**Robot vacuum cleaner with a self-emptying base**

**Who and why**
- Households with pets and little time, who want to touch the dirt once every few weeks.
- The robot cleans floors by itself. Its base charges it and sucks its bin into a throwaway bag.
- We sell online at a middle price, so cost matters, but a return costs us more than a better part. Volume: 500,000 a year.

**Cleaning**
- Get under furniture with 100 mm of clearance, and turn round in a 400 mm gap.
- Clean a strip at least 150 mm wide, and reach dust 40 mm beyond the body in the corners of a room.
- Drive at 0.25 m/s or more, for 60 minutes on a charge.
- Cross rug edges and door strips 5 mm high. Never drive down stairs, forwards or backwards.
- Bin 0.3 litres, bag 1.5 litres.

**Base**
- 230 V, 800 W while emptying. It takes our stock two-core cord with a C17 connector.
- With the robot docked and the lid shut: at most 470 mm deep, 380 wide and 370 high, without the cord.

**Shipping, care and repair**
- Robot and base together: at most 8 kg, in one parcel of 550 × 430 × 430 mm that survives a 0.8 m drop.
- Owners clear hair from turning parts without tools.
- A repair centre swaps any drive with ordinary cross-head screwdrivers.

**Duty and safety**
- One clean a day for three years, indoors, on dry floors with dust, hair and grit.
- IEC 60335-1 and 60335-2-2; battery to IEC 62133.

**Maker**
- An appliance firm with its own moulding, press, machine and assembly shops, and regular suppliers of castings, extrusions, turned and wire parts, rubber, foam, electronics and motors.

---

**What the numbers ask for**

I allow 3.2 kg for the robot and 3.95 kg for the base. The robot weighs 31 N. I put about nine tenths of that, 28 N, on two driven wheels for grip, and the rest on a front caster.

The hardest drive load is the 5 mm door strip. A 72 mm wheel meets it at acos(31/36) = 31°, so the pair must push 28 N × tan 31° = 17 N. In the base, the hardest load is a blocked port. I assume about 18 kPa of suction then, which pulls on every sealed wall.

**A round body that can always turn**

A square-fronted body gets further into corners. At 339 mm wide, though, its front corners would swing at 170 × √2 = 240 mm, a 480 mm circle, and the brief allows 400. I choose a round body with the wheels on its middle line. Its furthest point is 171 mm out, so it turns in 342 mm. A side brush of 75 mm radius at the front right reaches out instead: 47 mm beyond the rim toward a corner, and 15 mm straight to the side.

The height is 87 mm. A 3 mm deck at 62 to 65 mm carries the boards on top and the modules underneath. The battery and caster sit in wells sunk from the deck. The bin fills the rear, with the blower at its left.

**Wheels that follow the floor**

Each wheel hangs on an arm that pivots 66 mm ahead of it and drops 29 mm. A fixed wheel would lose grip wherever the body is lifted. A long, soft spring pulls at a post nearly above the pivot. At 0.17 N/mm and 61 mm of stretch it gives 10.4 N, which is 10.4 × 49.5/66 = 7.8 N at the tyre. Fully dropped, about 4 N remains.

A 5,200 rpm motor needs 64:1 for 81 rpm, or 0.3 m/s. Two stages of 8:1 would need 80-tooth gears, 64 mm across, as big as the wheel hub. Three stages of 10 to 40 teeth, module 0.8, keep every gear within 33 mm. At its 1 A limit the motor gives 0.013 × 64 × 0.75 = 0.6 N·m, or 33 N for the pair. The rated 0.25 N·m gives 14 N, so the door strip needs a short overload. The motor's pinion is nylon and the other gears are acetal. Two of them run on steel pins, and the output runs in a sintered bush.

**A head that hair leaves easily**

A bristle roller picks up well, but hair winds into it. Two rubber rollers, 29.2 mm across and 170 long, turn against each other at about 1,300 rpm. One motor drives both through 8.2:1: 22 mN·m × 8.2 = 0.18 N·m, or about 0.08 each after losses. Square and hexagonal drive pegs keep the rollers from being swapped.

The head hangs on four parallel links and floats 8 mm up and 3 down. A fixed head would catch on the strip. Here a 30° slope under the front rail lifts it. The frame that holds the rollers in swings down when a finger frees its latch.

The side brush pulls off by hand. A screw would ask for a tool whenever hair winds in, so a rubber ring below the square drive holds the hub. To pass the hub's 4.1 mm bore, the ring is squeezed from 1 to 0.75 mm, about as much as the caster's. Two slides in the gear's mould form its groove.

The robot's blower has a 46 mm impeller at 20,000 rpm. Its tip runs at 48 m/s, good for about 1.4 kPa.

**Emptying from below**

The robot's 15 W blower can't push a packed bin empty, so the base sucks. The port is in the bin's floor, 47 × 35 mm, behind a silicone flap. The robot stands nose up at 7.2°. That makes room under the ramp for a dirt channel mostly 14 mm high or more.

The wheels come over raised tracks and settle into lower seats, which sets the bin down on the port's foam seal and squeezes it by 1.6 of 5.6 mm. A plateau between the tracks centres the tyres within 2.5 mm. The 9 mm contacts therefore stay on the 16 mm charging pads.

**A tower over the robot's nose**

A tower wholly behind the robot would make 338 + 156 = 494 mm of depth. I start the housing 147 mm above the floor, so that the nose parks under it, and the pair is 423 mm deep. Bag above fan would reach 147 + 137 + 122 = 406 mm, so they stand side by side under one lid, and the height is 333 mm.

Suction on the lid is 0.018 MPa × 130 × 252 mm, about 600 N. A plain 2.5 mm plate would sag by several millimetres. Ribs 12 mm deep at 28 mm pitch bring that to about 1 mm, at some 15 MPa.

The mains board hangs in the tower. A partition keeps the fan's exhaust away from it.

**Knocks**

At 0.3 m/s the robot carries 0.5 × 3.2 × 0.3² = 0.14 J. The bumper's two springs take about a tenth of that over its 4 mm of travel. Solid stops on the chassis take the rest, so the switches don't.

**Materials and moulds for half a million**

One cavity at 40 s a shot gives 540,000 pieces in 6,000 hours, so injection moulding suits nearly every plastic piece. It asks for even walls: mostly 2 mm in the robot, 2.5 in the bin and 3 to 3.5 in the base. It also asks for 0.6° of draft on tall faces, 1° on low ones, and rounded inside corners.

- ABS serves for most structure, and PC-ABS for the bumper.
- Polycarbonate serves for the bin and windows.
- Flame-retardant ABS serves for the tower, its foot, the housing and the liner, which surround the mains parts.
- The pivot and link pins are cold headed, rods sawn from bar, contacts stamped, flat seals die-cut and rubber parts pressed.

Motors, sensors, battery, filter, bag, inlet and the vision processor are bought as tested units.

**Leads, assembly and repair**

The wheels, head and side brush are built and run as modules. Each carries a plug that enters a socket in the deck as the module goes in, so none of their leads is threaded by hand. The chassis's other leads are plugged into the main board before the top shell closes.

Battery and bottom cover follow, then the side brush. To change a wheel, the repairer takes off the side brush, five cover screws and three module screws, and pulls one floor sensor off its pegs. In the base, the tower's foot goes on last, because the board is reached from below.

The lid is hinged on the liner. With the hinge on the housing, the open lid's ribs would stand 8 mm over the liner's edge, and the hinge pins would have to be driven out to reach the fan. To change the fan, the repairer takes off the tower's foot, unplugs the leads of fan and liner from the board, takes out the bag and undoes the liner's three screws. Liner and lid then lift out together.

**Check against the brief**

- Furniture and turning: met, 87 mm high and a 342 mm circle.
- Cleaned strip and corner reach: met, 170 mm and 47 mm.
- Speed: met by gearing, 0.3 m/s.
- Running time: to be tested. 37 Wh at an estimated 28 W gives 80 minutes. At their rated 40 W the motors alone would leave 56, so the draw on carpet has to be measured. Above 37 W the battery must grow.
- 5 mm edges: to be tested. The motors suffice briefly, but the tyres need a friction coefficient of 0.6.
- Stairs: to be tested. Six floor sensors ring the rim. The rear pair sits 64 mm behind the axle, which leaves 0.2 s when reversing.
- Bin and bag: met. Up to the top of its inlet the bin holds over 0.35 litres (about 125 cm² × 36 mm, less filter and port recess). The bag holds about 1.7 (116 × 113 × 137 mm, with round edges). To last three weeks it can take 80 ml of dust a day; whether pets leave more is to be tested.
- Supply and cord: met, with an 800 W fan and a C18 inlet.
- Docked size: met, 423 × 339 × 333 mm.
- Mass: met, 7.15 kg.
- Parcel: the size is met, with the robot packed on its ramp and at least 45 mm of padding all round. The drop is to be tested.
- Hair without tools: met for rollers, caster and side brush, missed behind the drive wheels, where only a skirt in the hub keeps hair out. Before release, the wheel modules must be changed so that both drive wheels come off by hand. A wheel has to slide 10.6 mm inward to leave its drive, and its housing leaves 1.4 mm, so a shorter drive or another way out has to be worked out. A screw also holds each wheel on its drive, and must give way to a catch that a hand can free. The model doesn't have this yet. Whether the side brush's ring holds when the bristles catch in a rug is to be tested.
- Drive swaps: met in robot and base, with cross-head screws only.
- Three years of daily use: to be tested. The brushed motors, with some 1,100 hours to run, and the battery are the likely limits. An hour a day at 28 W takes about 820 full charges, and common 18650 cells are down to 80% after 300 to 500. Brushes and cells rated for this duty must be specified before release.
- Standards: to be tested. Price: not costed.

Two trade-offs are mine. The lightly loaded caster gives the wheels grip but leaves the front light. The small blower saves battery, so pick-up on carpet leans on the rollers, and has yet to be measured.

design.py (build123d, millimetres) builds the pieces and their assembly, and ends with product, the parts list, where each made piece names the folder of its shop programs. Its other words: bodies: what moves as one, the first standing still; joins: how the copies of a body hold; joints: a tree, each at 0 in the pose drawn; stops: copies that meet at the end of a range; loops: pins that close a linkage; couples: gears, screws, belts and cables; followers: pushed along until they touch; springs: their two ends; cables: drawn only; order: each copy with the way it comes from, and how far; show: about six seconds of the product at work; bends: pressed aside as the other moves; limbs: a latch, tab or flap that bends as part of its piece; yearly: how many are made in a year; spec: the ratings, loads, sizes and flows of such a product; drives: what moves each axis; tools: tool points with their payload. Part 1 of 5:

FILE: design.py
"""Robot vacuum on its self-emptying dock.

The robot's pieces are sized in its own frame: x forward, y to its left, z up from the plane of its wheels.
Pieces that lie across it (wheel modules, roller gearbox, blower) have x forward, y up and z outward from the middle.
The dock's pieces are sized in the room's frame.
"""
import math
from functools import cache

from build123d import *


DRAFT, SHORT_DRAFT, SHUT_OFF = 0.6, 1, 5  # the last where one half of a mould closes on the other
WALL = 2
COVER_WALL, BUMPER_WALL, BIN_WALL = 2.5, 2.6, 2.5
PILOT, CLEAR = 2.3, 3.2  # holes for 2.9 thread-forming screws
SMALL_PILOT, SMALL_CLEAR = 1.75, 2.5  # and for 2.2
PRESS, FINE_PRESS = 0.05, 0.03  # interference of a pin in plastic, and of one of 2 mm; each is also knurled, or shut in at both ends
RUN, GLUE = 0.15, 0.1  # play of a moulded bore on its pin, and of a glued seat
COVE, BIN_COVE, DOCK_COVE = 1, 1.25, 1.5  # radii of the inside corners of 2, 2.5 and 3 mm walls; less where room is short

# Body
PITCH, DOCKED_Z = 7.2, 22  # the robot stands nose up on the ramp
SHELL_R, HEIGHT, SEAM_Z, SKIRT_Z = 167, 87, 76, 21.3
BELLY_Z, BELLY_R, BELLY_SLOPE, COVER_R = 11, 148, 0.44, 166
DECK_R, DECK_Z, DECK_TOP = 160, 62, 65
TRAY_Z, TRAY_X = 19, 82
SHELL_Z, SHELL_TOP, TRIM_Z, TOP_Z, TOP_FACE = 77.5, 80, 81.2, 82, 84
DISC_D, BADGE_D, BUTTON_X, BUTTON_D, LIGHT_RING_D = 202, 28, 63, 32, 37
GAP_X = -1.5  # where the rear half ends, behind the bumper
HOOK_Z, HOOK_W, HOOK_T, BARB = 73.5, 8, 1.2, 0.8
RING_HOOKS = [(x, s * y, 0) for x, y in ((122, 62), (-64, 112)) for s in (1, -1)]
RING_PEGS, RING_PEG_D = [(-128, 30), (110, -90)], 4
DISC_HOOKS = [(x, s * 70, s * 90) for x in (56, -56) for s in (1, -1)]
SHELL_SCREWS = [(x, s * y) for x, y in ((92, 122), (-58, 132), (-62, 48)) for s in (1, -1)]
SHELL_SEAT = 77
COVER_SCREWS = [(99, 58.5, 14), (99, -58.5, 14), (-36, 147, 16.5), (-36, -147, 16.5), (-91, 126.5, 19)]  # x, y, seat
OBLONG_END = (-84.5, 134)  # the last screw's recess is drawn out to here
BUTTON_SCREWS = [(BUTTON_X, 28), (BUTTON_X, -28)]
BUTTON_BOARD_Z, BUTTON_PLUG = 76, (46, 17)

# Underside
CLIFF_ANGLES, CLIFF_R, CLIFF_SIZE, CLIFF_TOP = (15, -15, 67, -67, 114, -114), 158.5, (28, 8.5), 22.5
CLIFF_PEG = (157.5, 9)  # radius, and distance from the sensor's middle
CASTER_X, CASTER_WELL_D, CASTER_ROOF, CASTER_TRAIL, CASTER_D = 135, 46, 36.5, 6, 22
CASTER_BOSS_Z, CASTER_AXLE_L, STEM_D = 46, 24, 6
TRACKER, TRACKER_D, TRACKER_ROOF = (101.5, 87.5), 26, 30
PAD_X, PAD_Y, PAD_SIZE, PAD_Z, PAD_T, PAD_LEG = 129.5, 44, (20, 16), 12.1, 0.5, (6, 6)
SKID = (75, 106, -25, 25)
HEAD_OPENING = (-62, 28, -105, 106)
SPEAKER, SPEAKER_D = (101, -30), 24
CAMERA_Z, CAMERA_SCREWS, CAMERA_NOTCH = 48, [(143, 11), (143, -11)], (149, 17.5)  # the notch's back, and half its width

# Bumper
BUMPER_R, BUMPER_X, BUMPER_END, BUMPER_Z, BUMPER_TRAVEL = 169.5, 1.5, 3.5, 24.3, 4
BUMPER_STOP = 164.1  # a rib on the caster well takes the knock
BUMPER_SCREW_R, BUMPER_ANGLES = 165.7, (30, -30, 41, -41, 52, -52, 80, -80)
GUIDE = (12, 157)
KEEPER_R, KEEPER_ANGLES = 156, BUMPER_ANGLES[:2]  # posts over two tongues of its strip keep its front from rising
BUMPER_SPRING = (98, 118, 116)  # from x, to x, y
BUMP_STOP = 138  # a flat of the deck under each bump switch takes a knock off the middle
BUMP_SWITCH = (BUMP_STOP - 0.2, 81.6)
FRONT_WINDOW = (-36, 36, 50, 70)  # y and z
SIDE_WINDOW = (50, 96, 49, 68)  # x and z
RECEIVERS = [(153, 30), (153, -30)]
WALL_SENSOR = (79, -131.5)

# Wheel modules
WHEEL_D, TYRE_W, TRACK, TREAD_BLOCKS, HUB_D = 72, 17, 238, 20, 64
AXLE, WHEEL_MOTOR, PIVOT, DROP = (0, WHEEL_D / 2), (54, 42), (66, 24), 25
MODULE, PINION_TEETH, GEAR_TEETH, SHIFT, BACKLASH = 0.8, 10, 40, 0.4, 0.16
ARM_Z, ARM_FLOOR, ARM_RIM, ARM_FACE, ARM_R = 129, 130.8, 144.4, 146, 19
LAYERS, SLEEVE_END = (131.2, 135.6, 140), 108.6
ARM_SCREWS = [(24, 30), (-8, 54.5), (-14, 21.5)]
MOUNT_Z = (84, 107.3, 128.6)  # motor pocket, side plate, rim
MOUNT_BRACES = [((54.5, 18), (73.8, 37)), ((59, 60), (73.8, 45))]  # across the motor pocket's front corners
MOUNT_SCREWS = [(-46, 123), (80, 123), (58, 78.5)]
EAR_Z = 54  # the modules' ears bear on the chassis here
SPRING_POST = (60.5, 64.5)  # its back and front; it stands nearly over the pivot, so that the spring keeps its lever as the wheel drops
WHEEL_SPRING = (-39.3, SPRING_POST[0] + 0.1, 73.5, 137)  # from x, to x, height, y
STOP_PEG, STOP_PEG_D, DROP_SWITCH_Y = (66, 72.7), 5, 116.5
GEAR_PIN_END = 146.1
MOTOR_D, MOTOR_L, MOTOR_SHAFT, MOTOR_HOLES, MOTOR_TERMINALS = 27.7, 33, 2.3, 8, 10.5  # size 365
ENCODER_D = 26

# Cleaning head
FRONT_ROLLER, REAR_ROLLER, ROLLER_D, ROLLER_Y = (-5, 15), (-35, 15), 29.2, (-81, 89)
VANES, VANE_TWIST, SHEATH_D, SHEATH_BORE = 6, 42, 23, 19
HOOD_Y, HOOD_Z, HOOD_ROOF, HOOD_R = (-87, 90), 9, 31, 16
DUCT_Y, DUCT_TOP, OUTLET_X, OUTLET_LIP, HEAD_SEAL_T = (-56, 30), 52, -72, 26.5, 4.5
CLUSTER_HUB_D, IDLER_W = 8, 3.6  # these keep the gears' pin gates clear of what runs past them
HOOD_GATE_Y = DUCT_Y[1] + 11
FRAME_PIVOT, FRAME_SWING, FRAME_Y, ROD_AF = (20, 10.5), 92.8, (-98, 104.5), 4
SOLE_Z, INTAKE_Z, TOOTH_W, TOOTH_PITCH = (1.2, 3.1), 5, 6, 22  # the frame's rails, and the gaps between its teeth
LATCH_X, LATCH_Y = (-56.6, -54.6, -51, -49), (94, 100.6)  # the faces of its two legs, and its sides
LATCH_CATCH, LATCH_BEND, LATCH_LEAN, LATCH_BARB, LATCH_SWING = 11.75, 24, 2, 1.4, 8.2
LINK_X, LINK_Z = (-62, -27), (43.5, 52.5)
FLOAT, SINK, HEAD_LIFT = 8, 3, 4.5  # the head's travel up and down, and how far the ramp lifts it; on a hard floor it sinks 0.45, onto its vanes
LINK_Y = ((77, 1), (-69, -1))  # inner face, and the way out to its plates
HEAD_SPRING = ((-66.9, 55, 51), (-30.8, 55, 38))
CARRIER, CARRIER_Z = (-69.5, 29, -103, 106.5), 24
CARRIER_SCREWS = [(36, 78), (36, -78), (-54, 112), (-54, -109)]
HEAD_TEETH = dict(motor=10, wheel=52, pinion=14, roller=22)
HEAD_GEAR, GEARBOX_SCREWS = (-10, 28.5), [(-44, 36), (17, 22)]
GEARBOX_Z, IDLER_BORE = (90, 92, 100.2, 101.7), 5  # face, floor, rim, lid
BLOWER, BLOWER_Z, IMPELLER_D, VOLUTE, VOLUTE_R = (-104, 45), (66, 68.5, 82, 84), 46, (-105.5, 43.3), 29
SCROLL_SCREWS, SCROLL_SEAT = [(-128.5, 64.5), (-86, 65.1), (-128.5, 23.3)], 66.6
PLATE_SCREW, PLATE_EAR_Z = (-139, 73), 67  # the rear end of the blower's plate hangs from the top shell here

# Side brush
BRUSH, BRUSH_HUB_D, BRUSH_ARM_R, BRUSH_R, BRUSH_DROOP, BRUSH_ANGLES = (91, -110), 27, 43, 75, 7.5, (-45, 75, 195)
BRUSH_MODULE, BRUSH_TEETH = 0.5, 50
BRUSH_CASE_Z = (17, 18.5, 26.5, 28)  # underside, floor, rim, lid
BRUSH_SCREWS = [(80, -78.5), (109, -102)]
BRUSH_STUB_D, BRUSH_GROOVE = 3.9, (2.6, 4.2, 5.5)  # for an O-ring 2.5 x 1, which holds the hub until a hand pulls it off

BIN_X, BIN_Y, BIN_SIDE, BIN_TOP = -75, 64, ((-75, -100), (-119, -117)), 73.5
PORT = (-118, -89, -79.5, -32.5)
FLAP_HINGE, FLAP_SCREW, FLAP_SWING = (-107, 25.2), (-97, -56), 50
FILTER, FILTER_TAB = (-133, -82, 19, 69), (-126, -94, 52)  # x and z; x and y
DOOR_Y, DOOR_T, DOOR_GAP, DOOR_HINGE_Z, DOOR_SWING = (-91.7, 56.7), 2, 1.4, 16, 137
DOORWAY, BIN_INLET = (-81, 42, 20, 66), (DUCT_Y[0] + 1, DUCT_Y[1] - 1, 35.5, 49.5)  # y and z
DOOR_LATCH, DOOR_LATCH_SWING, LUG_W = (-77.4, -71.4, -26, 0), 4, 5
BIN_SWITCH = (BIN_X, -75)
BIN_STOPS, BIN_OVERRUN = (-90, -62, 56), 0.3  # ribs of the top shell stop the bin's lid this far past its latch, and so spare the switch
DETENT, DETENT_SWING = (-129.5, -109, 59, 75), 5.6  # a sprung finger of the top shell holds the bin's left side in: its tip, root and sides
DETENT_X, DETENT_DEPTH, DETENT_HOLD, DETENT_LEAD = -124, 1.3, 60, 30  # where its nose bears in the lid's notch, how deep, and its two slopes
RELEASE_ANGLES, RELEASE_PIVOT, PAWL, PAWL_D = (-134.6, -123.5), (-104, -122.5), (-89.5, -114), 3.6

# Boards
MAIN_BOARD, BOARD_Z, BOARD_T = (16, 112, -82, 82), 67, 1.6
BOARD_SCREWS = [(21, 42), (21, -42), (62, 60), (62, -60), (77, 76), (107, -76)]
PROCESSOR, PROCESSOR_SCREWS = (-40, 12, -32, 28), [(-35, -27), (-35, 23)]
BATTERY, BATTERY_TOP, BATTERY_PLUG = (34, 81, -36.5, 36.5), 59, (74, 0)
BATTERY_PINS, BATTERY_PIN_D = (6, 0, -6), 1.8
DIRT_SENSOR = (-36, 15)
PLUNGER, PLUNGER_STROKE = 1, 0.95  # a subminiature microswitch: its pin stands 6 from its holes, and trips at 5.5 +-0.3
# Each module carries a plug, which enters a socket in the deck as the module goes in: x, y and turn
MODULE_PLUGS = {"left wheel": (46, 98, 0), "right wheel": (46, -98, 0), "head": (-64.3, 94, 90), "brush": (91, -106, 0)}
PLUG, PLUG_SEAT, PLUG_PANEL, MODULE_SOCKET, SOCKET_H = (16, 6), 60.7, 1.8, (18, 7), 4
CLIFF_LEADS = (18.5, -18.5, 62.4, -62.4, 117, -117)  # notches in the deck's rim, which take the leads from the side
# The main board's sockets: x, y at its edge, the way each faces, and its pins
SOCKETS = {"left rear cliff": (24, 82, 90, 3), "left wheel": (41, 82, 90, 6), "left drop": (56, 82, 90, 2),
           "left side cliff": (67, 82, 90, 3), "tracker": (96, 82, 90, 6),
           "right rear cliff": (24, -82, -90, 3), "right wheel": (41, -82, -90, 6), "right drop": (56, -82, -90, 2), "right side cliff": (67, -82, -90, 3),
           "wall": (79, -82, -90, 3), "brush": (92, -82, -90, 2), "right bump": (112, -64, 0, 2), "right front cliff": (112, -52, 0, 3), "speaker": (112, -41, 0, 2),
           "right receiver": (112, -30, 0, 3), "pads": (112, -17, 0, 2), "camera": (112, 0, 0, 6),
           "left receiver": (112, 30, 0, 3), "left front cliff": (112, 50, 0, 3),
           "left bump": (112, 64, 0, 2), "blower": (16, 69, 180, 3), "rollers": (16, 56, 180, 2),
           "processor": (16, -2, 180, 8), "dirt": (16, 33, 180, 2), "bin": (16, -58, 180, 2), "button": (32, 17, 0, 4)}

# Dock
DOCK_WALL, HOUSING_WALL, LID_WALL = 3, 3.5, 2.5
RAMP, RAMP_CORNER, BASE_T, LEDGE_X = (-146, 174, -151, 151), 62, 2, 28
# The wheels come over tracks that are higher than their seats, and so lower the bin onto the port's seal; the dirt channel starts under the plateau between them and runs on under the right track
RISE, RISE_BEVEL, TRACK_RUN, PLATEAU = 5, 20, 113, (16, 45, 103)  # the plateau: its front edge, the foot of its slope, half its width
TREAD_Y = (109, 130)  # beside the plateau, whose flanks centre the tyres, and so the pads on the contacts
TOWER, TOWER_TOP = (174.3, 242, -151, 151), 147
HOUSING, HOUSING_TOP, HOUSING_CORNER, HOUSING_DRAFT, DOCK_HEIGHT = (91, 247, -156, 156), 326, 16, 0.7, 333
FLUTE_PITCH, FLUTE_W, FLUTE_DEPTH = 4, 2.6, 0.6
LAMP_Z, TAB_W, TAB_OUT = 159, 50, 18
GUARD, GUARD_Z, GUARD_RUN = (-133, -80, -88.5, -23.5), 9.5, (16.5, 40)  # a hard rim round the port's seal, and its slopes' lengths
PORT_SEAT, PORT_SEAL_W, PORT_SEAL_H = 7, 6.5, 5.6
CHANNEL = [(-125, -81), (-75, -81), (-15, -143), (171.5, -143), (171.5, -105), (10, -105), (-60, -31), (-125, -31)]
BASE_SCREWS = [(-48, -31), (-46, -123), (40, -96), (135, -96), (-40, 95), (40, 30), (135, 100)]
KEELS, KEEL_H, POST_Z = (-88, 138), 28, 76  # ribs on the tower's foot, which carry the ramp
FOOT_SCREWS, TOWER_POSTS = [(156, y) for y in KEELS], [(208, y) for y in KEELS]
PARTITION_Y = 48  # the fan's exhaust stays left of it, and all that is live right of it
HOUSING_SCREWS = [(x, y) for x in (186, 230) for y in (-100, 40)]
RISER_X, RISER_Y, RISER_Z, RISER_D, RISER_WALL, RISER_BEND, INLET_Z = 208, -124, (19, 236), 30, 1.6, 26, 256
TUB, TUB_Z, PLENUM_Z, LINER_SCREWS = (106, 236, -104, 28), 168, 290, [(125, -85), (125, 10), (205, -30)]
FAN, FAN_D, FAN_Z = (169, 88), 104, (163, 285)
HINGE, HINGE_Y, HINGE_PIN_L, KNUCKLE_W, KNUCKLE_R, LID_SWING = (244, 329.2), 100, 30, 14, 2.6, 95
TONGUE_W = 30  # two tongues of the liner carry the lid's hinge, and take its stop
MAGNETS, MAGNET, LID_STOP_Z = [(99.4, 75), (99.4, -75)], (6, 5), 326.2  # they hold the lid down on its gasket
LID_GASKET_T, LID_RIBS, LID_RIB_H = 6.4, range(-84, 141, 28), 12  # the fan pulls on the lid with up to 600 N
CONTACT_X, CONTACT_Z, CONTACT_W, CONTACT_T = 158, 43.2, 9, 0.3
DOCK_BOARD, DOCK_BOARD_Z = (180, 236, -78, 34), 137
DOCK_BOARD_SCREWS = [(x, y) for x in (184.5, 231.5) for y in (-73.5, 29.5)]
DOCK_SOCKETS = dict(mains=(219, 27), fan=(200, 27), contacts=(185, -22), beacon=(185, -38), lamp=(185, -56), bag=(193.5, -50), suction=(193.5, -39))
TUB_SENSORS, TUB_SENSOR_D, TUB_SENSOR_Z = dict(bag=RISER_X, suction=170), 6, 300  # their x
BEACON, MAINS_INLET = (-28, 28, 92, 112), (0, 60)  # y and z
BEACON_ROOM = 0.5  # in its opening, both sides together

# Pins (diameter, shank, length of a collar under the head) and coil springs (outside, wire, coils, free length, ends)
PIVOT_PIN, LINK_PIN, COLLAR_STEP = (4, 38, 4), (3, 7), 0.6
COILS = {"Wheel spring": (7, 0.65, 41, 38.5, "hooks"), "Head spring": (4.4, 0.45, 38, 26, "hooks"),
         "Bumper spring": (5.6, 0.4, 10, 26, "closed"), "Release spring": (5, 0.45, 7, 18, "closed")}


# ---------------------------------------------------------------- sketches and features

def polar(r, angle, at=(0, 0)):
    return at[0] + r * math.cos(math.radians(angle)), at[1] + r * math.sin(math.radians(angle))


def bearing(a, b):
    return math.degrees(math.atan2(b[1] - a[1], b[0] - a[0]))


def swung(point, about, angle):
    return polar(math.dist(point, about), bearing(about, point) + angle, about)


def apex(a, to_a, b, to_b):
    """The point at these distances from a and b, left of the way from a to b."""
    span = math.dist(a, b)
    return polar(to_a, bearing(a, b) + math.degrees(math.acos((to_a**2 + span**2 - to_b**2) / (2 * to_a * span))), a)


def shape(*corners):
    """A face through corners (x, y) or (x, y, radius)."""
    face = Face(Wire.make_polygon([c[:2] for c in corners]))
    for x, y, r in (c for c in corners if len(c) == 3 and c[2]):
        face = face.fillet_2d(r, [face.vertices().sort_by_distance((x, y, 0))[0]])
    return face if face.normal_at().Z > 0 else -face


def rect(x0, x1, y0, y1, r=0):
    y0, y1 = sorted((y0, y1))
    return shape((x0, y0, r), (x1, y0, r), (x1, y1, r), (x0, y1, r))


def disc(d, at=(0, 0)):
    return Face(Wire.make_circle(d / 2, Plane(origin=(at[0], at[1], 0))))


def ring(d, bore, at=(0, 0)):
    return less(disc(d, at), disc(bore, at))


def bar(a, b, w):
    way = bearing(a, b)
    return shape(polar(w / 2, way + 90, a), polar(w / 2, way - 90, a), polar(w / 2, way - 90, b), polar(w / 2, way + 90, b))


def slot(a, b, w):
    with BuildSketch() as sketch:
        with Locations(((a[0] + b[0]) / 2, (a[1] + b[1]) / 2)):
            SlotCenterToCenter(math.dist(a, b), w, rotation=bearing(a, b))
    return sketch.face()


def polygon(sides, across):
    return shape(*[polar(across / 2 / math.cos(math.pi / sides), 360 * (k + 0.5) / sides) for k in range(sides)])


def sector(r0, r1, start, end, at=(0, 0)):
    fan = shape(at, *[polar(2 * r1, start + (end - start) * k / 4, at) for k in range(5)])
    return common(ring(2 * r1, 2 * r0, at), fan)


def joined(first, *others):
    return first.fuse(*others).clean().faces()[0]


def less(face, *others):
    return Compound(face.cut(*others).faces()).faces().sort_by(SortBy.AREA)[-1]


def common(a, b):
    return (a & b).faces()[0]


def inset(face, by):
    return Face(face.outer_wire().offset_2d(-by, kind=Kind.INTERSECTION))


def prism(face, z0, z1, draft=None):
    """The face drawn from z0 to z1, narrowing by the draft; steps up to 3 high go without, and low walls get more."""
    height = abs(z1 - z0)
    draft = (0 if height < 3.01 else SHORT_DRAFT if height < 16.5 else DRAFT) if draft is None else draft
    solid = Solid.extrude(face.moved(Pos(0, 0, z0)), (0, 0, z1 - z0))
    if not draft:
        return solid
    sides = [f for f in solid.faces() if abs(f.normal_at().Z) < 0.5]
    return solid.draft(sides, Plane(origin=(0, 0, z0), z_dir=(0, 0, z1 - z0)), draft)


def pad(faces, z0, z1, draft=None, on=Plane.XY, mode=Mode.ADD):
    """Extrudes one sketch, or a pattern of them, onto the piece that is being built."""
    add([on.location * prism(f, z0, z1, draft) for f in (faces if isinstance(faces, list) else [faces])], mode=mode)


def pocket(faces, mouth, floor, draft=None, on=Plane.XY):
    pad(faces, mouth, floor, draft, on, Mode.SUBTRACT)


def level_edges(solid, z):
    return solid.edges().filter_by(Plane.XY).filter_by_position(Axis.Z, z - 0.01, z + 0.01)


def corner_edges(room, way=-1):
    """The edges between a room's walls and its floor, or with way = 1 its ceiling."""
    rise = lambda face: way * face.normal_at().Z
    walls = {edge for face in room.faces() if abs(rise(face)) < 0.1 for edge in face.edges()}
    return [edge for face in room.faces() if rise(face) > 0.5 for edge in face.edges() if edge in walls]


def rounded(face, z0, z1, radius, draft=None):
    """A prism whose edges at z1 are rounded."""
    solid = prism(face, z0, z1, draft)
    return solid.fillet(radius, level_edges(solid, z1))


def divided(room, ribs, z, radius):
    """A room less its ribs, with a cove along its floor or ceiling at z, and wherever a rib meets a wall."""
    bays = (room - ribs).solid()
    upright = [edge for edge in new_edges(room, *ribs, combined=bays) if abs(edge.tangent_at().Z) > 0.9]
    return bays.fillet(radius, [*level_edges(bays, z), *upright])


def lug(side_view, y0, y1, root, tip):
    """An upright plate between y0 and y1, which thins by the draft from root to tip."""
    add((ACROSS.location * prism(side_view, 1 - min(y0, y1), -1 - max(y0, y1), 0)) & prism(rect(-300, 300, y0, y1), root, tip))


def discs(d, places):
    return [disc(d, at) for at in places]


def holes(d, places, z0, z1, on=Plane.XY):
    pocket(discs(d, places), z0, z1, 0, on)


def turned(*corners, at=(0, 0), start=0, arc=360):
    """A profile of (radius, z) revolved about an upright axis."""
    return Solid.revolve(Plane.XZ.location * shape(*corners), arc, Axis.Z).moved(Location((at[0], at[1], 0), (0, 0, start)))


def screw_cup(at, foot, seat, d=6.4):
    """A hollow post that carries a screw's head from the wall at foot out to its seat."""
    way, wide = math.copysign(1, seat - foot), d + 2 * abs(seat - foot) * math.tan(math.radians(DRAFT))
    pad(disc(wide + 3.2, at), foot + way, seat + way * WALL)
    pocket(disc(wide, at), foot - way * 2, seat, DRAFT)
    holes(CLEAR, [at], seat, seat + way * WALL)


def long_post(at, root, tip, d=7.4):
    """A screw post, cored out from behind the wall that carries it."""
    way = math.copysign(1, tip - root)
    pad(disc(d, at), root, tip)
    pocket(disc(d - 3, at), root - way * DOCK_WALL, tip - way * 11)
    holes(PILOT, [at], tip, tip - way * 9.5)


def teeth(module, count, shift):
    """An involute gear's outline, 20 degrees, with a tooth on +x."""
    pitch, angle = module * count / 2, math.radians(20)
    base, root, tip = pitch * math.cos(angle), pitch - module * (1.25 - shift), pitch + module * (min(1, 1.25 - shift) + shift)
    involute = lambda a: math.tan(a) - a
    thick = module * (math.pi / 2 + 2 * shift * math.tan(angle) - BACKLASH / 2)
    half = lambda r: math.degrees(thick / (2 * pitch) + involute(angle) - involute(math.acos(min(base / r, 1))))
    foot = max(base, root)
    flank, edges = (foot, (2 * foot + tip) / 3, tip), []
    for k in range(count):
        mid, step = 360 * k / count, 360 / count
        for side in (-1, 1):
            edges.append(Edge.make_three_point_arc(*[polar(r, mid + side * half(r)) for r in flank]))
            if foot > root:
                edges.append(Edge.make_line(*[polar(r, mid + side * half(foot)) for r in (root, foot)]))
        edges.append(Edge.make_line(polar(tip, mid - half(tip)), polar(tip, mid + half(tip))))
        edges.append(Edge.make_line(polar(root, mid + half(foot)), polar(root, mid + step - half(foot))))
    face = Face(Wire(edges))
    return face if face.normal_at().Z > 0 else -face


def meshed(a, a_teeth, a_turn, b, b_teeth):
    """How far gear b is turned so that its gap faces a tooth of gear a."""
    way = bearing(a, b)
    return way + 180 + 180 / b_teeth - (a_turn - way) * a_teeth / b_teeth


def other_hand(piece, about=Plane.XY):
    with BuildPart() as part:
        add(piece)
        mirror(about=about, mode=Mode.REPLACE)
    return part.part


# ---------------------------------------------------------------- shared outlines and worked-out places

STAGE = MODULE * (PINION_TEETH + GEAR_TEETH) / 2
ARCH = math.degrees(math.acos((math.dist(AXLE, WHEEL_MOTOR) - STAGE) / (2 * STAGE)))
SECOND_GEAR = polar(STAGE, bearing(AXLE, WHEEL_MOTOR) + ARCH, AXLE)
FIRST_GEAR = polar(STAGE, bearing(WHEEL_MOTOR, AXLE) - ARCH, WHEEL_MOTOR)
WHEEL_MOTOR_SCREWS = [polar(MOTOR_HOLES, a, WHEEL_MOTOR) for a in (90, -90)]
HEAD_GEAR = polar(MODULE * (HEAD_TEETH["pinion"] + HEAD_TEETH["roller"]) / 2, bearing(FRONT_ROLLER, HEAD_GEAR), FRONT_ROLLER)
IDLER = apex(REAR_ROLLER, MODULE * HEAD_TEETH["roller"], HEAD_GEAR, math.dist(HEAD_GEAR, FRONT_ROLLER))
ROLLER_MOTOR = polar(MODULE * (HEAD_TEETH["motor"] + HEAD_TEETH["wheel"]) / 2, 38, HEAD_GEAR)
ROLLER_MOTOR_SCREWS = [polar(MOTOR_HOLES, a, ROLLER_MOTOR) for a in (128, -52)]
BLOWER_MOTOR_SCREWS = [polar(MOTOR_HOLES, a, BLOWER) for a in (0, 180)]
BRUSH_STAGE = BRUSH_MODULE * (PINION_TEETH + BRUSH_TEETH) / 2
BRUSH_GEAR = polar(BRUSH_STAGE, 90, BRUSH)
BRUSH_MOTOR = polar(BRUSH_STAGE, 60, BRUSH_GEAR)
BRUSH_MOTOR_SCREWS = [polar(6.5, a, BRUSH_MOTOR) for a in (150, -30)]
BUMPER_SCREWS = [polar(BUMPER_SCREW_R, a, (BUMPER_X, 0)) for a in BUMPER_ANGLES]
CLIFF_POSTS = [swung((CLIFF_PEG[0], -math.copysign(CLIFF_PEG[1], a)), (0, 0), a) for a in CLIFF_ANGLES]
KEEPERS = [polar(KEEPER_R, a, (BUMPER_X, 0)) for a in KEEPER_ANGLES]
BUMP_STOP_Y = BUMPER_SCREWS[0][1]
DROP_STOP = swung(STOP_PEG, PIVOT, DROP)[0] - STOP_PEG_D / 2
DROP_SWITCH = (DROP_STOP, DROP_SWITCH_Y)  # pressed over the last degree, so that a threshold doesn't trip it; the peg's draft keeps it off the body
SWITCHES = [(x, s * y, 0) for x, y in (BUMP_SWITCH, DROP_SWITCH) for s in (1, -1)] + [(*BIN_SWITCH, 180)]
LINK_DROP = HEAD_LIFT / 2
LINK_L = math.hypot(LINK_X[1] - LINK_X[0], LINK_DROP)
LINK_ANGLE = math.degrees(math.asin(LINK_DROP / LINK_L))
RELEASE_SPRING, SPRING_Z = [polar(r, -126) for r in (151, 164.42)], (DECK_Z + DECK_TOP) / 2
SLOPE = math.tan(math.radians(PITCH))
ACROSS = Plane.XZ  # sketches on it are drawn out toward -y
AHEAD = Plane.YZ  # and on this toward +x
GASKET_SEAT = Plane(Pos(0, BLOWER_Z[0], BIN_TOP) * Rot(-DRAFT, 0, 0) * Pos(0, 0, -BIN_TOP) * ACROSS.location)  # leans with the bin's side
DOOR_FACE = Plane(Pos(BIN_X, 0, BIN_TOP) * Rot(0, DRAFT, 0) * Pos(0, 0, -BIN_TOP) * AHEAD.location)  # and this with its front
DOOR_HINGE = tuple((DOOR_FACE.location * Pos(0, DOOR_HINGE_Z, -DOOR_T / 2)).position)[::2]
ROBOT = Pos(0, 0, DOCKED_Z) * Rot(0, -PITCH, 0)


def belly_z(r):
    return BELLY_Z + max(r - BELLY_R, 0) * BELLY_SLOPE


def belly(lift=0, dished=False):
    """All that lies above the underside, raised by lift."""
    z, far = BELLY_Z + lift, 200
    body = turned((0, z), (BELLY_R, z), (far, z + (far - BELLY_R) * BELLY_SLOPE), (far, 110), (0, 110), start=90)
    return body - turned((17, z - 0.4), (26, z + 2.2), (46, z - 0.3), (46, z - 1), (17, z - 1), at=BRUSH, start=-50) if dished else body


def bin_bay(gap):
    """The bin's plan, run out past the rim."""
    way = bearing(*BIN_SIDE)
    a, b = polar(gap, way + 90, BIN_SIDE[0]), polar(gap, way + 90, polar(120, way, BIN_SIDE[0]))
    return shape((BIN_X + gap, a[1] + 0.6 * gap * math.tan(math.radians(way))), (BIN_X + gap, BIN_Y + gap), (b[0], BIN_Y + gap), b)


def tray_outline():
    sides = shape((TRAY_X, -68), (138, -68, 6), (152, -17), (152, 17), (138, 68, 4), (126, 72, 4), (118, 107, 12), (TRAY_X, 107, 4))
    return joined(sides, disc(CASTER_WELL_D + 5, (CASTER_X, 0)))


def tray_room(by):
    sides = shape((TRAY_X + by, by - 68, 4.5 - by), (138 - 0.8 * by, by - 68, 6 - by), (152 - by, -17), (152 - by, 17), (138 - 0.8 * by, 68 - 0.8 * by, 2),
                  (126 - 0.8 * by, 72 - 0.8 * by, 4 + by), (118 - 0.8 * by, 107 - by, 12 - by), (TRAY_X + by, 107 - by, 4.5 - by))
    room = joined(sides, disc(CASTER_WELL_D + 5 - 2 * by, (CASTER_X, 0)))
    return room.fillet_2d(3, room.vertices().filter_by_position(Axis.X, 145, 170))


def pad_plan(side, grow=0, wider=0):
    return rect(PAD_X - PAD_SIZE[0] / 2 - grow, PAD_X + PAD_SIZE[0] / 2 + grow, side * (PAD_Y - PAD_SIZE[1] / 2 - grow - wider),
                side * (PAD_Y + PAD_SIZE[1] / 2 + grow + wider))


def port_plan(grow=0):
    x0, x1, y0, y1 = PORT
    with BuildSketch() as sketch:
        with BuildLine():
            Polyline((x0 - grow, y0 - grow), (x1 + grow, y0 - grow), (x1 + grow, y1 + grow), (x0 - grow, y1 + grow))
            ThreePointArc((x0 - grow, y1 + grow), (x0 - 6 - grow, (y0 + y1) / 2), (x0 - grow, y0 - grow))
        make_face()
    return sketch.face()


def put_at(face, spot):
    """The face moved to x, y and turned."""
    return face.moved(Location((spot[0], spot[1], 0), (0, 0, spot[2])))


def centred(size, grow=0):
    return rect(-size[0] / 2 - grow, size[0] / 2 + grow, -size[1] / 2 - grow, size[1] / 2 + grow)


def plug_hole(module):
    return put_at(centred(PLUG, 0.05), MODULE_PLUGS[module])


def cover_recess(x, y, d):
    return slot((x, y), OBLONG_END, d) if (x, y) == COVER_SCREWS[-1][:2] else disc(d, (x, y))


def snap_hooks(hooks):
    """Hooks that hang from the top's underside and catch below the shell."""
    profile = shape((-HOOK_T - 0.1, TOP_Z), (0, TOP_Z), (0, HOOK_Z), (BARB, HOOK_Z), (BARB, HOOK_Z - 0.5), (-0.3, HOOK_Z - 2.5), (0.1 - HOOK_T, HOOK_Z - 2.5))
    add([put_at(ACROSS.location * prism(profile, -HOOK_W / 2, HOOK_W / 2, 0), hook) for hook in hooks])


def switch_holes():
    """The two holes of a subminiature microswitch, 6.5 apart, from the middle of its face."""
    return [(-5, y) for y in (-3.25, 3.25)]

# ---------------------------------------------------------------- body

def camera_notch(grow=0):
    x, half = CAMERA_NOTCH
    return prism(rect(x - grow, 200, -half - grow, half + grow), DECK_TOP, CAMERA_Z - grow, SHUT_OFF)


def tray_well(d, top, at):
    """The outside of a well, with a cove where it rises from the tray's floor."""
    r, floor = d / 2, TRAY_Z + WALL
    return turned((0, TRAY_Z), (r + 2 * COVE, TRAY_Z), (r + 2 * COVE, floor), (r, floor, COVE), (r - 0.2, top), (0, top), at=at, start=20)


def make_chassis():
    """A deck with the module wells hanging under it and a sensor tray sunk in its front"""
    caster, sides = (CASTER_X, 0), (1, -1)
    with BuildPart() as part:
        bays = [bin_bay(1.5), rect(-170, -73, 60, 87), shape((-87, -100), (-87, -118), polar(149, -125.5), polar(149, -121), polar(170, -121), (-170, -120))]
        pad(less(disc(2 * DECK_R), *bays), DECK_Z, DECK_TOP)
        pad(bar(polar(147, -126), polar(151, -126), 7), DECK_Z, DECK_TOP)  # seat and tongue for the release button's spring
        pad(bar(polar(150, -126), polar(160.5, -126), 2.4), DECK_Z, DECK_TOP)
        pad(disc(3.4, polar(1.7 + PAWL_D / 2 + 0.12, -60, PAWL)), DECK_Z, DECK_TOP)  # and its stop
        # front tray with the caster and tracker wells, and the battery's well behind it
        block = joined(tray_outline(), rect(30.7, TRAY_X + 2.7, -70.2, 70.2, 2.2))
        block = block.fillet_2d(COVE, [block.vertices().sort_by_distance((TRAY_X, 70.2, 0))[0]])
        pad(block, DECK_TOP, TRAY_Z)
        add(camera_notch(), mode=Mode.SUBTRACT)
        roots = [e for e in level_edges(part.part, DECK_Z) if e.distance_to(block.moved(Pos(0, 0, DECK_Z))) < 0.1]
        fillet([e for e in roots if abs(e.center().Y) > CAMERA_NOTCH[1] or e.center().X < TRAY_X], COVE)
        braces = [bar(caster, polar(CASTER_WELL_D / 2 + 0.6, a, caster), WALL) for a in (0, 54, -54, 120, -120, 180)]  # they lead a sill's knock into the well's wall
        boss = prism(joined(disc(STEM_D + 2 * WALL, caster), *braces), CASTER_ROOF + 1, CASTER_BOSS_Z)
        braced = (tray_well(CASTER_WELL_D + 3.4, CASTER_ROOF + WALL, caster) + boss).solid()
        braced = braced.fillet(0.8 * COVE, [e for e in level_edges(braced, CASTER_ROOF + WALL) if not e.is_closed])
        wells = [braced, tray_well(TRACKER_D + 3.6, TRACKER_ROOF + 3, TRACKER)]
        add(rounded(tray_room(2.7), DECK_TOP, TRAY_Z + WALL, COVE) - wells, mode=Mode.SUBTRACT)
        add([rounded(disc(CASTER_WELL_D, caster), TRAY_Z, CASTER_ROOF, COVE), rounded(disc(TRACKER_D, TRACKER), TRAY_Z, TRACKER_ROOF, COVE)], mode=Mode.SUBTRACT)
        holes(STEM_D + 0.25, [caster], CASTER_ROOF, CASTER_BOSS_Z)
        pad(discs(5, CAMERA_SCREWS), CASTER_ROOF + 1, CAMERA_Z)
        holes(SMALL_PILOT, CAMERA_SCREWS, CAMERA_Z, CAMERA_Z - 7)
        holes(12 + GLUE, [TRACKER], TRACKER_ROOF, TRACKER_ROOF + 3)
        pad(ring(SPEAKER_D + 3, SPEAKER_D + 0.3, SPEAKER), TRAY_Z + WALL, TRAY_Z + 5)
        holes(3, [SPEAKER, *[polar(6, a, SPEAKER) for a in range(0, 360, 60)]], TRAY_Z, TRAY_Z + WALL)
        pad([pad_plan(s, -0.5, 3) for s in sides], TRAY_Z, PAD_Z + PAD_T)
        rooms = [prism(pad_plan(s, -2.1, 3), TRAY_Z + WALL, PAD_Z + PAD_T + 1.6) for s in sides]
        add([room.fillet(0.8 * COVE, room.edges().sort_by(Axis.Z)[:8]) for room in rooms], mode=Mode.SUBTRACT)
        pocket([rect(PAD_X - 3.2, PAD_X + 3.2, s * PAD_Y + e * 6.9, s * PAD_Y + e * 8.2) for s in sides for e in sides], PAD_Z, PAD_Z + 3)
        # walls of the battery well, the wheel wells and the bin bay
        ribs = [prism(rect(0, 100, s * 37, s * 39.8), DECK_Z, 22) for s in sides]
        add(divided(prism(rect(33.25, TRAY_X + 0.45, -67.65, 67.65, COVE + 0.6), TRAY_Z, DECK_Z), ribs, DECK_Z, COVE), mode=Mode.SUBTRACT)
        pad([rect(36, 68, s * 20, s * 21.6) for s in sides], DECK_Z, BATTERY_TOP)
        pad([rect(-34, 48, s * 149, s * 151.8) for s in sides], DECK_Z, 25)
        pad([disc(4.5, (GUIDE[0], s * GUIDE[1])) for s in sides], DECK_Z, SKIRT_Z)  # the bumper's guides
        pad([rect(GUIDE[0] - 1.5, GUIDE[0] + 1.5, s * 150, s * GUIDE[1]) for s in sides], DECK_Z, BUMPER_Z + 0.3)
        fillet([part.edges().sort_by_distance((GUIDE[0] + e * 1.3, s * 151.6, 43))[0] for s in sides for e in sides], 0.75 * COVE)
        fillet([e for e in level_edges(part.part, DECK_Z).filter_by(Axis.X) if abs(e.center().Y) > 148], 0.75 * COVE)
        pad(bar((-72, -101.6), (-87, -107.4), 2.2), DECK_Z, 22)
        pad(bar((-76, -103.4), (-85, -106.9), 1.8), DECK_TOP, BIN_TOP - 0.2)  # the bin's right rail
        # cliff sensor posts
        pad(discs(4.4, CLIFF_POSTS), DECK_Z, CLIFF_TOP)
        pad(discs(2.4, CLIFF_POSTS), CLIFF_TOP, CLIFF_TOP - 3.5, 0)
        # screw bosses
        modules = CARRIER_SCREWS + [(x, s * y) for x, y in MOUNT_SCREWS for s in sides]
        pad(discs(6.2, modules), DECK_Z, EAR_Z)
        holes(PILOT, modules, EAR_Z, DECK_Z + 0.5)
        for x, y, seat in COVER_SCREWS[:2]:
            pad(disc(6.2, (x, y)), TRAY_Z + 1, seat + WALL)
            pad(disc(6.2, (x, y)), TRAY_Z + 1, 26)
            holes(PILOT, [(x, y)], seat + WALL, 24.5)
        for x, y, seat in COVER_SCREWS[2:]:
            long_post((x, y), DECK_Z, seat + WALL)
        for at in BRUSH_SCREWS:
            long_post(at, DECK_Z, BRUSH_CASE_Z[3])
        pad(discs(6.2, SHELL_SCREWS), DECK_TOP, SHELL_SEAT - WALL)
        holes(PILOT, SHELL_SCREWS, SHELL_SEAT - WALL, DECK_TOP + 1)
        pad(discs(5, BOARD_SCREWS + PROCESSOR_SCREWS), DECK_TOP, BOARD_Z)
        holes(SMALL_PILOT, BOARD_SCREWS + PROCESSOR_SCREWS, BOARD_Z, DECK_Z - 0.5)
        # openings in the deck
        wheel_opening = [(-43.4, 106.5), (34, 106.5), (34, 128), (62.6, 128), (62.6, 113.5), (69.4, 113.5), (69.4, 134.5), (SPRING_POST[1] + 1, 134.5),
                         (SPRING_POST[1] + 1, 141.2), (57.8, 141.2), (52, 147), (-15, 147), (-22, 142.3), (-43.4, 142.3)]
        pocket([shape(*[(x, s * y) for x, y in wheel_opening]) for s in sides], DECK_TOP, DECK_Z)
        pocket([rect(-8, 25, 46, 110), rect(BATTERY_PLUG[0] - 3.5, BATTERY_PLUG[0] + 3.5, -11, 11)], DECK_TOP, DECK_Z)
        pocket([rect(BUMPER_SPRING[0], 120, s * BUMPER_SPRING[2] + e * 1.3, s * BUMPER_SPRING[2] + e * 3.4) for s in sides for e in sides], DECK_TOP, DECK_Z)
        pocket([put_at(centred(MODULE_SOCKET, 0.1), spot) for spot in MODULE_PLUGS.values()], DECK_TOP, DECK_Z)
        holes(5, [polar(CLIFF_R, a) for a in CLIFF_LEADS], DECK_TOP, DECK_Z)
        holes(2 + GLUE, RECEIVERS + [WALL_SENSOR], DECK_TOP, DECK_Z)
        # pegs for the microswitches, and the stops of the wheel arms and the bumper
        pad([put_at(peg, switch) for switch in SWITCHES for peg in discs(2 + PRESS, switch_holes())], DECK_TOP, DECK_TOP + 4, 0)
        x, z = ARM_SCREWS[1]
        ledges = [rect(x - 1.5, x + 1.5, s * 140.9, s * 150) for s in sides]
        pad(ledges, DECK_Z, DECK_TOP)
        pad(ledges, DECK_Z, z + 2.55)
        pad([rect(35, DROP_STOP + 0.03, s * 124.6, s * 127.4) for s in sides], DECK_TOP, DECK_TOP + 6)
        pad(rect(159, BUMPER_STOP, -1.5, 1.5), CAMERA_Z, BUMPER_Z)
        pad([rect(BUMP_STOP - 4, BUMP_STOP, s * (BUMP_STOP_Y - 3), s * (BUMP_STOP_Y + 3)) for s in sides], DECK_Z, DECK_TOP)
        pocket([rect(BUMP_STOP, DECK_R, s * (BUMP_STOP_Y - 3), s * (BUMP_STOP_Y + 3)) for s in sides], DECK_TOP, DECK_Z)
        pad(discs(4.4, KEEPERS), DECK_Z, BUMPER_Z + 0.3)
    return part.part

def make_bottom_cover():
    sides = (1, -1)
    with BuildPart() as part:
        add(belly(0, True) - belly(COVER_WALL, True))
        pad(disc(2 * COVER_R), 0, SKIRT_Z - 0.3, 0, mode=Mode.INTERSECT)
        # collars round the caster and tracker wells, and the release button's lower bearing
        collars = [prism(f, BELLY_Z, TRAY_Z - 0.2) for f in (disc(CASTER_WELL_D + 3.6, (CASTER_X, 0)), disc(TRACKER_D + 3.6, TRACKER))]
        add([c & belly(1) for c in collars + [prism(disc(6.4, RELEASE_PIVOT), BELLY_Z, 21.8)]])
        holes(3.3, [RELEASE_PIVOT], 22, 18.8)
        pocket([disc(CASTER_WELL_D + 0.2, (CASTER_X, 0)), disc(TRACKER_D + 0.2, TRACKER)], BELLY_Z - 1, TRAY_Z)
        # the hollow bar behind the head
        pad(rect(-73.5, -62.5, -12, 90), BELLY_Z, BELLY_Z - 2.5, 45)
        pocket(rect(-72.5, -63.5, -11, 89), BELLY_Z + COVER_WALL, BELLY_Z - 0.3, 45)
        for x, y, seat in COVER_SCREWS:
            add(prism(cover_recess(x, y, 9.6), BELLY_Z, seat + WALL) & belly(1, True))
            pocket(cover_recess(x, y, 6.4), BELLY_Z - 1, seat)
            holes(CLEAR, [(x, y)], seat, seat + WALL)
        # openings for the modules, the bin and the sensors
        pocket([rect(*HEAD_OPENING, 1.5), rect(-64, -47.5, 92, 113, 2), bin_bay(0.8), rect(-135, -77, 60, 76.5), disc(31, BRUSH)], 5, 25, 0)
        pocket([shape((-45, s * 108.5, 3), (41, s * 108.5, 3), (41, s * 134, 2), (34, s * 134), (34, s * 148.5, 3), (-20, s * 148.5, 3),
                      (-20, s * 138.5, 3), (-45, s * 138.5, 4)) for s in sides], 5, 25, 0)
        pocket([rect(CLIFF_R - CLIFF_SIZE[1] / 2 - 0.4, 175, -14.4, 14.4, 4).rotate(Axis.Z, a) for a in CLIFF_ANGLES], 5, 25, 0)
        pocket([pad_plan(s, -0.6) for s in sides], BELLY_Z, PAD_Z)
        pocket([rect(PAD_X - 14, BELLY_R + 2, s * (PAD_Y - 10.5), s * (PAD_Y + 10.5)) for s in sides], BELLY_Z, BELLY_Z + 0.4, 75)  # lead-ins for the dock's contacts
        pocket([pad_plan(s, 0.3, 2.6) for s in sides], BELLY_Z + 4, PAD_Z, 0)
        holes(7, BRUSH_SCREWS, 17, BRUSH_CASE_Z[0] - 2.8)
        # skid field with its diamonds, dimples, and the arcs beside the tracker
        field = rect(*SKID, 7)
        middle = (SKID[0] + SKID[1]) / 2
        studs = [(middle + 5 * i, 3.6 * j) for i in range(-2, 3) for j in range(-6, 7) if (i + j) % 2 == 0 and abs(i) + abs(j) < 8]
        pocket(less(field, *[shape((x - 3.6, y), (x, y - 2.6), (x + 3.6, y), (x, y + 2.6)) for x, y in studs]), BELLY_Z, BELLY_Z + 0.7)
        pocket([ring(9, 7, (-70, s * 116)) for s in sides] + [disc(3, (-70, s * 116)) for s in sides], BELLY_Z, BELLY_Z + 0.5)
        pocket([sector(r, r + 1.1, a - 36, a + 36, TRACKER) for r in (15.5, 18, 20.5, 23) for a in (150, -62)], BELLY_Z - 1, BELLY_Z + 0.5)
    return part.part


def release_notch():
    return shape(polar(156, -138), polar(156, RELEASE_ANGLES[1] + 0.35), polar(180, RELEASE_ANGLES[1] + 0.35), polar(180, -138))


def button_well(grow=0):
    return rect(BUTTON_X - 21 - grow, BUTTON_X + 21 + grow, -36 - grow, 36 + grow, 14 + grow)


def skirt_end():
    """All that lies ahead of the skirts."""
    return prism(rect(GAP_X - 0.6, 200, -200, 200), SKIRT_Z - 1, HEIGHT)


def nose_flank(z):
    """The point at this height of the slope on which the detent's nose and the notch in the bin's lid meet."""
    return DETENT_X + (z - BIN_TOP - WALL) / math.tan(math.radians(DETENT_HOLD)), z


def make_top_shell():
    """The inner cover; its skirts are the robot's sides."""
    with BuildPart() as part:
        add(turned((SHELL_R, SKIRT_Z), (166.4, SEAM_Z - 0.3), (164.4, SEAM_Z - 0.3), (164.3, SHELL_TOP), (150, SHELL_TOP), (150, SHELL_Z),
                   (162.2, SHELL_Z, COVE), (162.3, 73.7), (163.8, 73.7), (SHELL_R - 2.6, SKIRT_Z), start=85, arc=190))
        add(skirt_end(), mode=Mode.SUBTRACT)
        pad(disc(2 * DECK_R), SHELL_Z, SHELL_TOP)
        pocket([bin_bay(1), release_notch()], SKIRT_Z - 1, SEAM_Z - 0.2)
        pocket(rect(-170, -70, 60, BLOWER_Z[1] + 1.1), SKIRT_Z - 1, SEAM_Z - 0.2)
        pad(button_well(1.8), SHELL_Z + 1, BUTTON_BOARD_Z - WALL)
        add(rounded(button_well(), SHELL_TOP, BUTTON_BOARD_Z, COVE), mode=Mode.SUBTRACT)
        pad(discs(5, BUTTON_SCREWS), BUTTON_BOARD_Z - WALL, BUTTON_BOARD_Z - 6)
        holes(SMALL_PILOT, BUTTON_SCREWS, BUTTON_BOARD_Z, BUTTON_BOARD_Z - 6)
        pocket([rect(-48, 8, -58, 58, 8), rect(BUTTON_PLUG[0] - 3, BUTTON_PLUG[0] + 7.5, BUTTON_PLUG[1] - 4, BUTTON_PLUG[1] + 4, 1)],
               SHELL_TOP, BUTTON_BOARD_Z - WALL, 0)
        for at in SHELL_SCREWS:
            screw_cup(at, SHELL_TOP, SHELL_SEAT)
        hooks = RING_HOOKS + DISC_HOOKS
        pad([put_at(rect(0.1, 2, -5.5, 5.5), h) for h in hooks], SHELL_Z, HOOK_Z + 0.05)  # catches for the trim
        pocket([put_at(rect(-2.4, 0.1, -4.3, 4.3), h) for h in hooks], SHELL_TOP, SHELL_Z)
        # posts that keep the microswitches on their pegs, and the modules' sockets in the deck
        pad([put_at(disc(3, (-3.2, 0)), switch) for switch in SWITCHES], SHELL_Z, DECK_TOP + 5.9)
        pad([put_at(centred((10, 1.8)), spot) for spot in MODULE_PLUGS.values()], SHELL_Z, DECK_TOP + SOCKET_H + 0.05)
        pad([rect(BIN_X + BIN_OVERRUN, BIN_X + 8, y - 0.9, y + 0.9) for y in BIN_STOPS], SHELL_Z, BIN_TOP)
        pocket([rect(BUMP_STOP - 1, DECK_R, s * (BUMP_STOP_Y - 4), s * (BUMP_STOP_Y + 4)) for s in (1, -1)], SHELL_TOP, SHELL_Z)  # room for the bumper's ribs
        holes(RING_PEG_D + RUN, RING_PEGS, SHELL_TOP, SHELL_Z)
        pad(disc(6.2, RELEASE_PIVOT), SHELL_Z, SEAM_Z - 0.5)
        holes(3 + RUN, [RELEASE_PIVOT], SEAM_Z - 0.5, SHELL_TOP)
        pad(disc(6.2, PLATE_SCREW), SHELL_Z, PLATE_EAR_Z)
        holes(PILOT, [PLATE_SCREW], PLATE_EAR_Z, SHELL_Z - 1)
        # the bin's detent; it thins toward its tip, which rises under the top ring
        tip, root, y0, y1 = DETENT
        pocket(less(rect(tip - 1.5, root, y0 - 1.5, y1 + 1.5, 0.7), rect(tip, root + 1, y0, y1, 1)), SHELL_TOP, SHELL_Z)
        pocket(shape((root, SHELL_TOP), (tip - 1, SHELL_TOP), (tip - 1, SHELL_TOP - 0.9)), 1 - y0, -1 - y1, 0, ACROSS)
        x, z = nose_flank(BIN_TOP + WALL - DETENT_DEPTH)
        heel = (tip, z + (x - 1 - tip) * math.tan(math.radians(DETENT_LEAD)))
        lug(shape(nose_flank(SHELL_Z), (tip, SHELL_Z), heel, (x - 1, z), (x, z)), BIN_Y + 1.2, BLOWER_Z[1], SHELL_Z, z)
    return part.part


def rim_end():
    """All that lies ahead of the top ring's rim."""
    return prism(rect(GAP_X - 0.1, 200, -200, 200), SEAM_Z - 1, HEIGHT + 1)


def make_top_ring():
    """The black top, with the raised rim round its rear half."""
    with BuildPart() as part:
        add(turned((166.4, SEAM_Z), (166.25, HEIGHT, 2.5), (159, HEIGHT, 1.2), (158, TOP_FACE), (150, TOP_FACE), (150, TRIM_Z), (160, TRIM_Z),
                   (160.6, HEIGHT - WALL), (164.5, HEIGHT - WALL, 0.8), (164.6, SEAM_Z), start=85, arc=190))
        add(rim_end(), mode=Mode.SUBTRACT)
        pad(ring(317, DISC_D + 1), TRIM_Z, TOP_FACE)
        pad(ring(DISC_D + 4.6, DISC_D - 7), SHELL_TOP, TRIM_Z)  # ledge for the disc
        add(turned((154.6, TOP_FACE + 1), (155, TOP_FACE - 0.7), (156, TOP_FACE - 0.7), (156.4, TOP_FACE + 1), start=92, arc=176), mode=Mode.SUBTRACT)
        pad([sector(140, 141.4, a - 17, a + 17) for a in (0, 90, -90, 180)], TRIM_Z, SHELL_TOP)
        snap_hooks(RING_HOOKS)
        pad(discs(RING_PEG_D, RING_PEGS), TOP_Z, SHELL_Z + 0.3)
    return part.part


def make_top_disc():
    with BuildPart() as part:
        add(turned((0, TRIM_Z), (DISC_D / 2, TRIM_Z), (DISC_D / 2, TOP_FACE - 0.5), (DISC_D / 2 - 0.5, TOP_FACE), (0, TOP_FACE)))
        holes(LIGHT_RING_D + 0.3, [(BUTTON_X, 0)], TOP_Z, TOP_FACE)
        holes(LIGHT_RING_D + 3.2, [(BUTTON_X, 0)], TRIM_Z, TOP_Z)
        holes(BADGE_D + 0.3, [(0, 0)], TOP_FACE, TOP_FACE - 0.9)
        pocket(disc(4), TOP_FACE - 0.9, TOP_FACE - 1.5)  # clears the badge's gate
        pad([rect(22, 23.2, -40, 40), rect(-70, -68.8, -40, 40)], TRIM_Z, SHELL_TOP)
        snap_hooks(DISC_HOOKS)
    return part.part


def make_badge():
    with BuildPart() as part:
        pad(disc(BADGE_D), 0, 1)
    return part.part


def make_light_ring():
    with BuildPart() as part:
        r, bore, foot = LIGHT_RING_D / 2, BUTTON_D / 2 + 0.25, BUTTON_BOARD_Z + 1
        add(turned((bore, TOP_FACE), (r, TOP_FACE), (r, TOP_Z - 0.05), (r + 1.3, TOP_Z - 0.05), (r + 1.4, foot),
                   (bore + 1.6, foot), (bore + 1.5, TOP_Z), (bore, TOP_Z)))
    return part.part


def make_button():
    """It rests on the switch; its flange stays clear of the light ring, so that no tolerance presses it."""
    with BuildPart() as part:
        r = BUTTON_D / 2
        add(turned((0, TOP_FACE), (r - 0.4, TOP_FACE), (r, TOP_FACE - 0.4), (r, TOP_Z - 0.3), (r + 1.2, TOP_Z - 0.3), (r + 1.2, 80.7), (r - 1.5, 80.7),
                   (r - 1.5, TOP_FACE - 1.6), (1.3, TOP_FACE - 1.6), (1.3, 79.5), (0, 79.5)))
    return part.part


def window_prism(window, grow, front):
    a0, a1, z0, z1 = window
    opening = rect(a0 - grow, a1 + grow, z0 - grow, z1 + grow, 4 + grow)
    return (AHEAD if front else ACROSS).location * prism(opening, 130, 175, 0)


def bumper_skin(inward):
    """All that lies within the bumper's outside, or so far inside it; its lip is thinner than its face."""
    r, lip = BUMPER_R - inward, min(inward, WALL)
    return turned((0, BUMPER_Z), (r, BUMPER_Z), (r - 0.55, 75 - 0.3 * lip, 7 - lip), (162.5 - 0.4 * lip, HEIGHT - 1.1 * lip, 4 - lip),
                  (0, HEIGHT - 1.1 * lip), at=(BUMPER_X, 0), start=180)


def bumper_end():
    """All that lies behind the bumper."""
    return prism(rect(-200, BUMPER_END + 0.6, -200, 200), BUMPER_Z, HEIGHT)


def make_bumper():
    with BuildPart() as part:
        add(bumper_skin(0) - bumper_skin(BUMPER_WALL))
        backs = (BUMPER_SPRING[1:], (BUMP_STOP + BUMPER_TRAVEL, BUMP_STOP_Y))  # for the spring, and for the switch and its stop
        columns = [prism(slot(at, polar(170, a, (BUMPER_X, 0)), 4.2), BUMPER_Z, HEIGHT, -DRAFT) for at, a in zip(BUMPER_SCREWS, BUMPER_ANGLES)]
        seats = [prism(rect(x + 0.06, x + 10, s * (y - 2), s * (y + 2)), 59, HEIGHT, -DRAFT) for x, y in backs for s in (1, -1)]
        add([rib & bumper_skin(0.8) for rib in columns + seats])
        holes(310, [(BUMPER_X, 0)], HEIGHT - 3, HEIGHT)
        add(bumper_end(), mode=Mode.SUBTRACT)
        holes(SMALL_PILOT, BUMPER_SCREWS, BUMPER_Z, BUMPER_Z + 8)
        add([window_prism(FRONT_WINDOW, 0, True), window_prism(SIDE_WINDOW, 0, False)], mode=Mode.SUBTRACT)
    return part.part


def window_pane(window, front):
    """A smoked pane that lies 0.5 deep in the bumper, on a flange behind it."""
    with BuildPart() as part:
        add((bumper_skin(0.5) - bumper_skin(BUMPER_WALL + 0.04)) & window_prism(window, -0.15, front))
        add((bumper_skin(BUMPER_WALL + 0.04) - bumper_skin(BUMPER_WALL + 1.1)) & window_prism(window, 1.5, front))
    return part.part


def make_front_window():
    return window_pane(FRONT_WINDOW, True)


def make_side_window():
    return window_pane(SIDE_WINDOW, False)


def make_bumper_strip():
    """Screwed under the bumper; its two slots guide it, and stop it going forward, and its two tongues hold its front down."""
    middle, (x, y) = (BUMPER_X, 0), GUIDE
    with BuildPart() as part:
        pad(common(ring(2 * BUMPER_R, 2 * BUMPER_R - 5.4, middle), rect(BUMPER_END, 180, -180, 180)), SKIRT_Z, BUMPER_Z)
        lobes = [slot(at, polar(175, a, middle), 7.2) for at, a in zip(KEEPERS + BUMPER_SCREWS[len(KEEPERS):], BUMPER_ANGLES)]
        lobes += [rect(x - 5, x + 9, s * (y - 4.5), s * 175, 2) for s in (1, -1)]
        pad([common(lobe, disc(2 * BUMPER_R - 2, middle)) for lobe in lobes], SKIRT_Z, BUMPER_Z)
        pocket([slot((x + 0.35, s * y), (x + BUMPER_TRAVEL + 0.2, s * y), 4.5) for s in (1, -1)], SKIRT_Z, BUMPER_Z)
        holes(4.6, BUMPER_SCREWS, SKIRT_Z, SKIRT_Z + 1.9)
        holes(SMALL_CLEAR, BUMPER_SCREWS, SKIRT_Z, BUMPER_Z)
    return part.part


def make_charging_pad():
    """A plate with two legs that stand up through its pedestal."""
    (length, width), (leg_w, leg_h), t = PAD_SIZE, PAD_LEG, PAD_T
    with BuildPart() as part:
        pad(less(rect(-length / 2, length / 2, -width / 2, width / 2, 0.5),
                 *[rect(-leg_w / 2 - 1, leg_w / 2 + 1, s * (width / 2 - 1.5), s * width) for s in (1, -1)]), 0, t)
        y = width / 2
        pad(shape((-y, leg_h), (-y, 0, 2 * t), (y, 0, 2 * t), (y, leg_h), (y - t, leg_h), (y - t, t, t), (t - y, t, t), (t - y, leg_h)),
            -leg_w / 2, leg_w / 2, 0, AHEAD)
    return part.part


# ---------------------------------------------------------------- caster

def roller_pocket(grow=0):
    x = -CASTER_TRAIL
    return rect(x - CASTER_D / 2 - 0.8 - grow, x + CASTER_D / 2 + 0.8 + grow, -10.5 - grow, 10.5 + grow, 4 + grow)
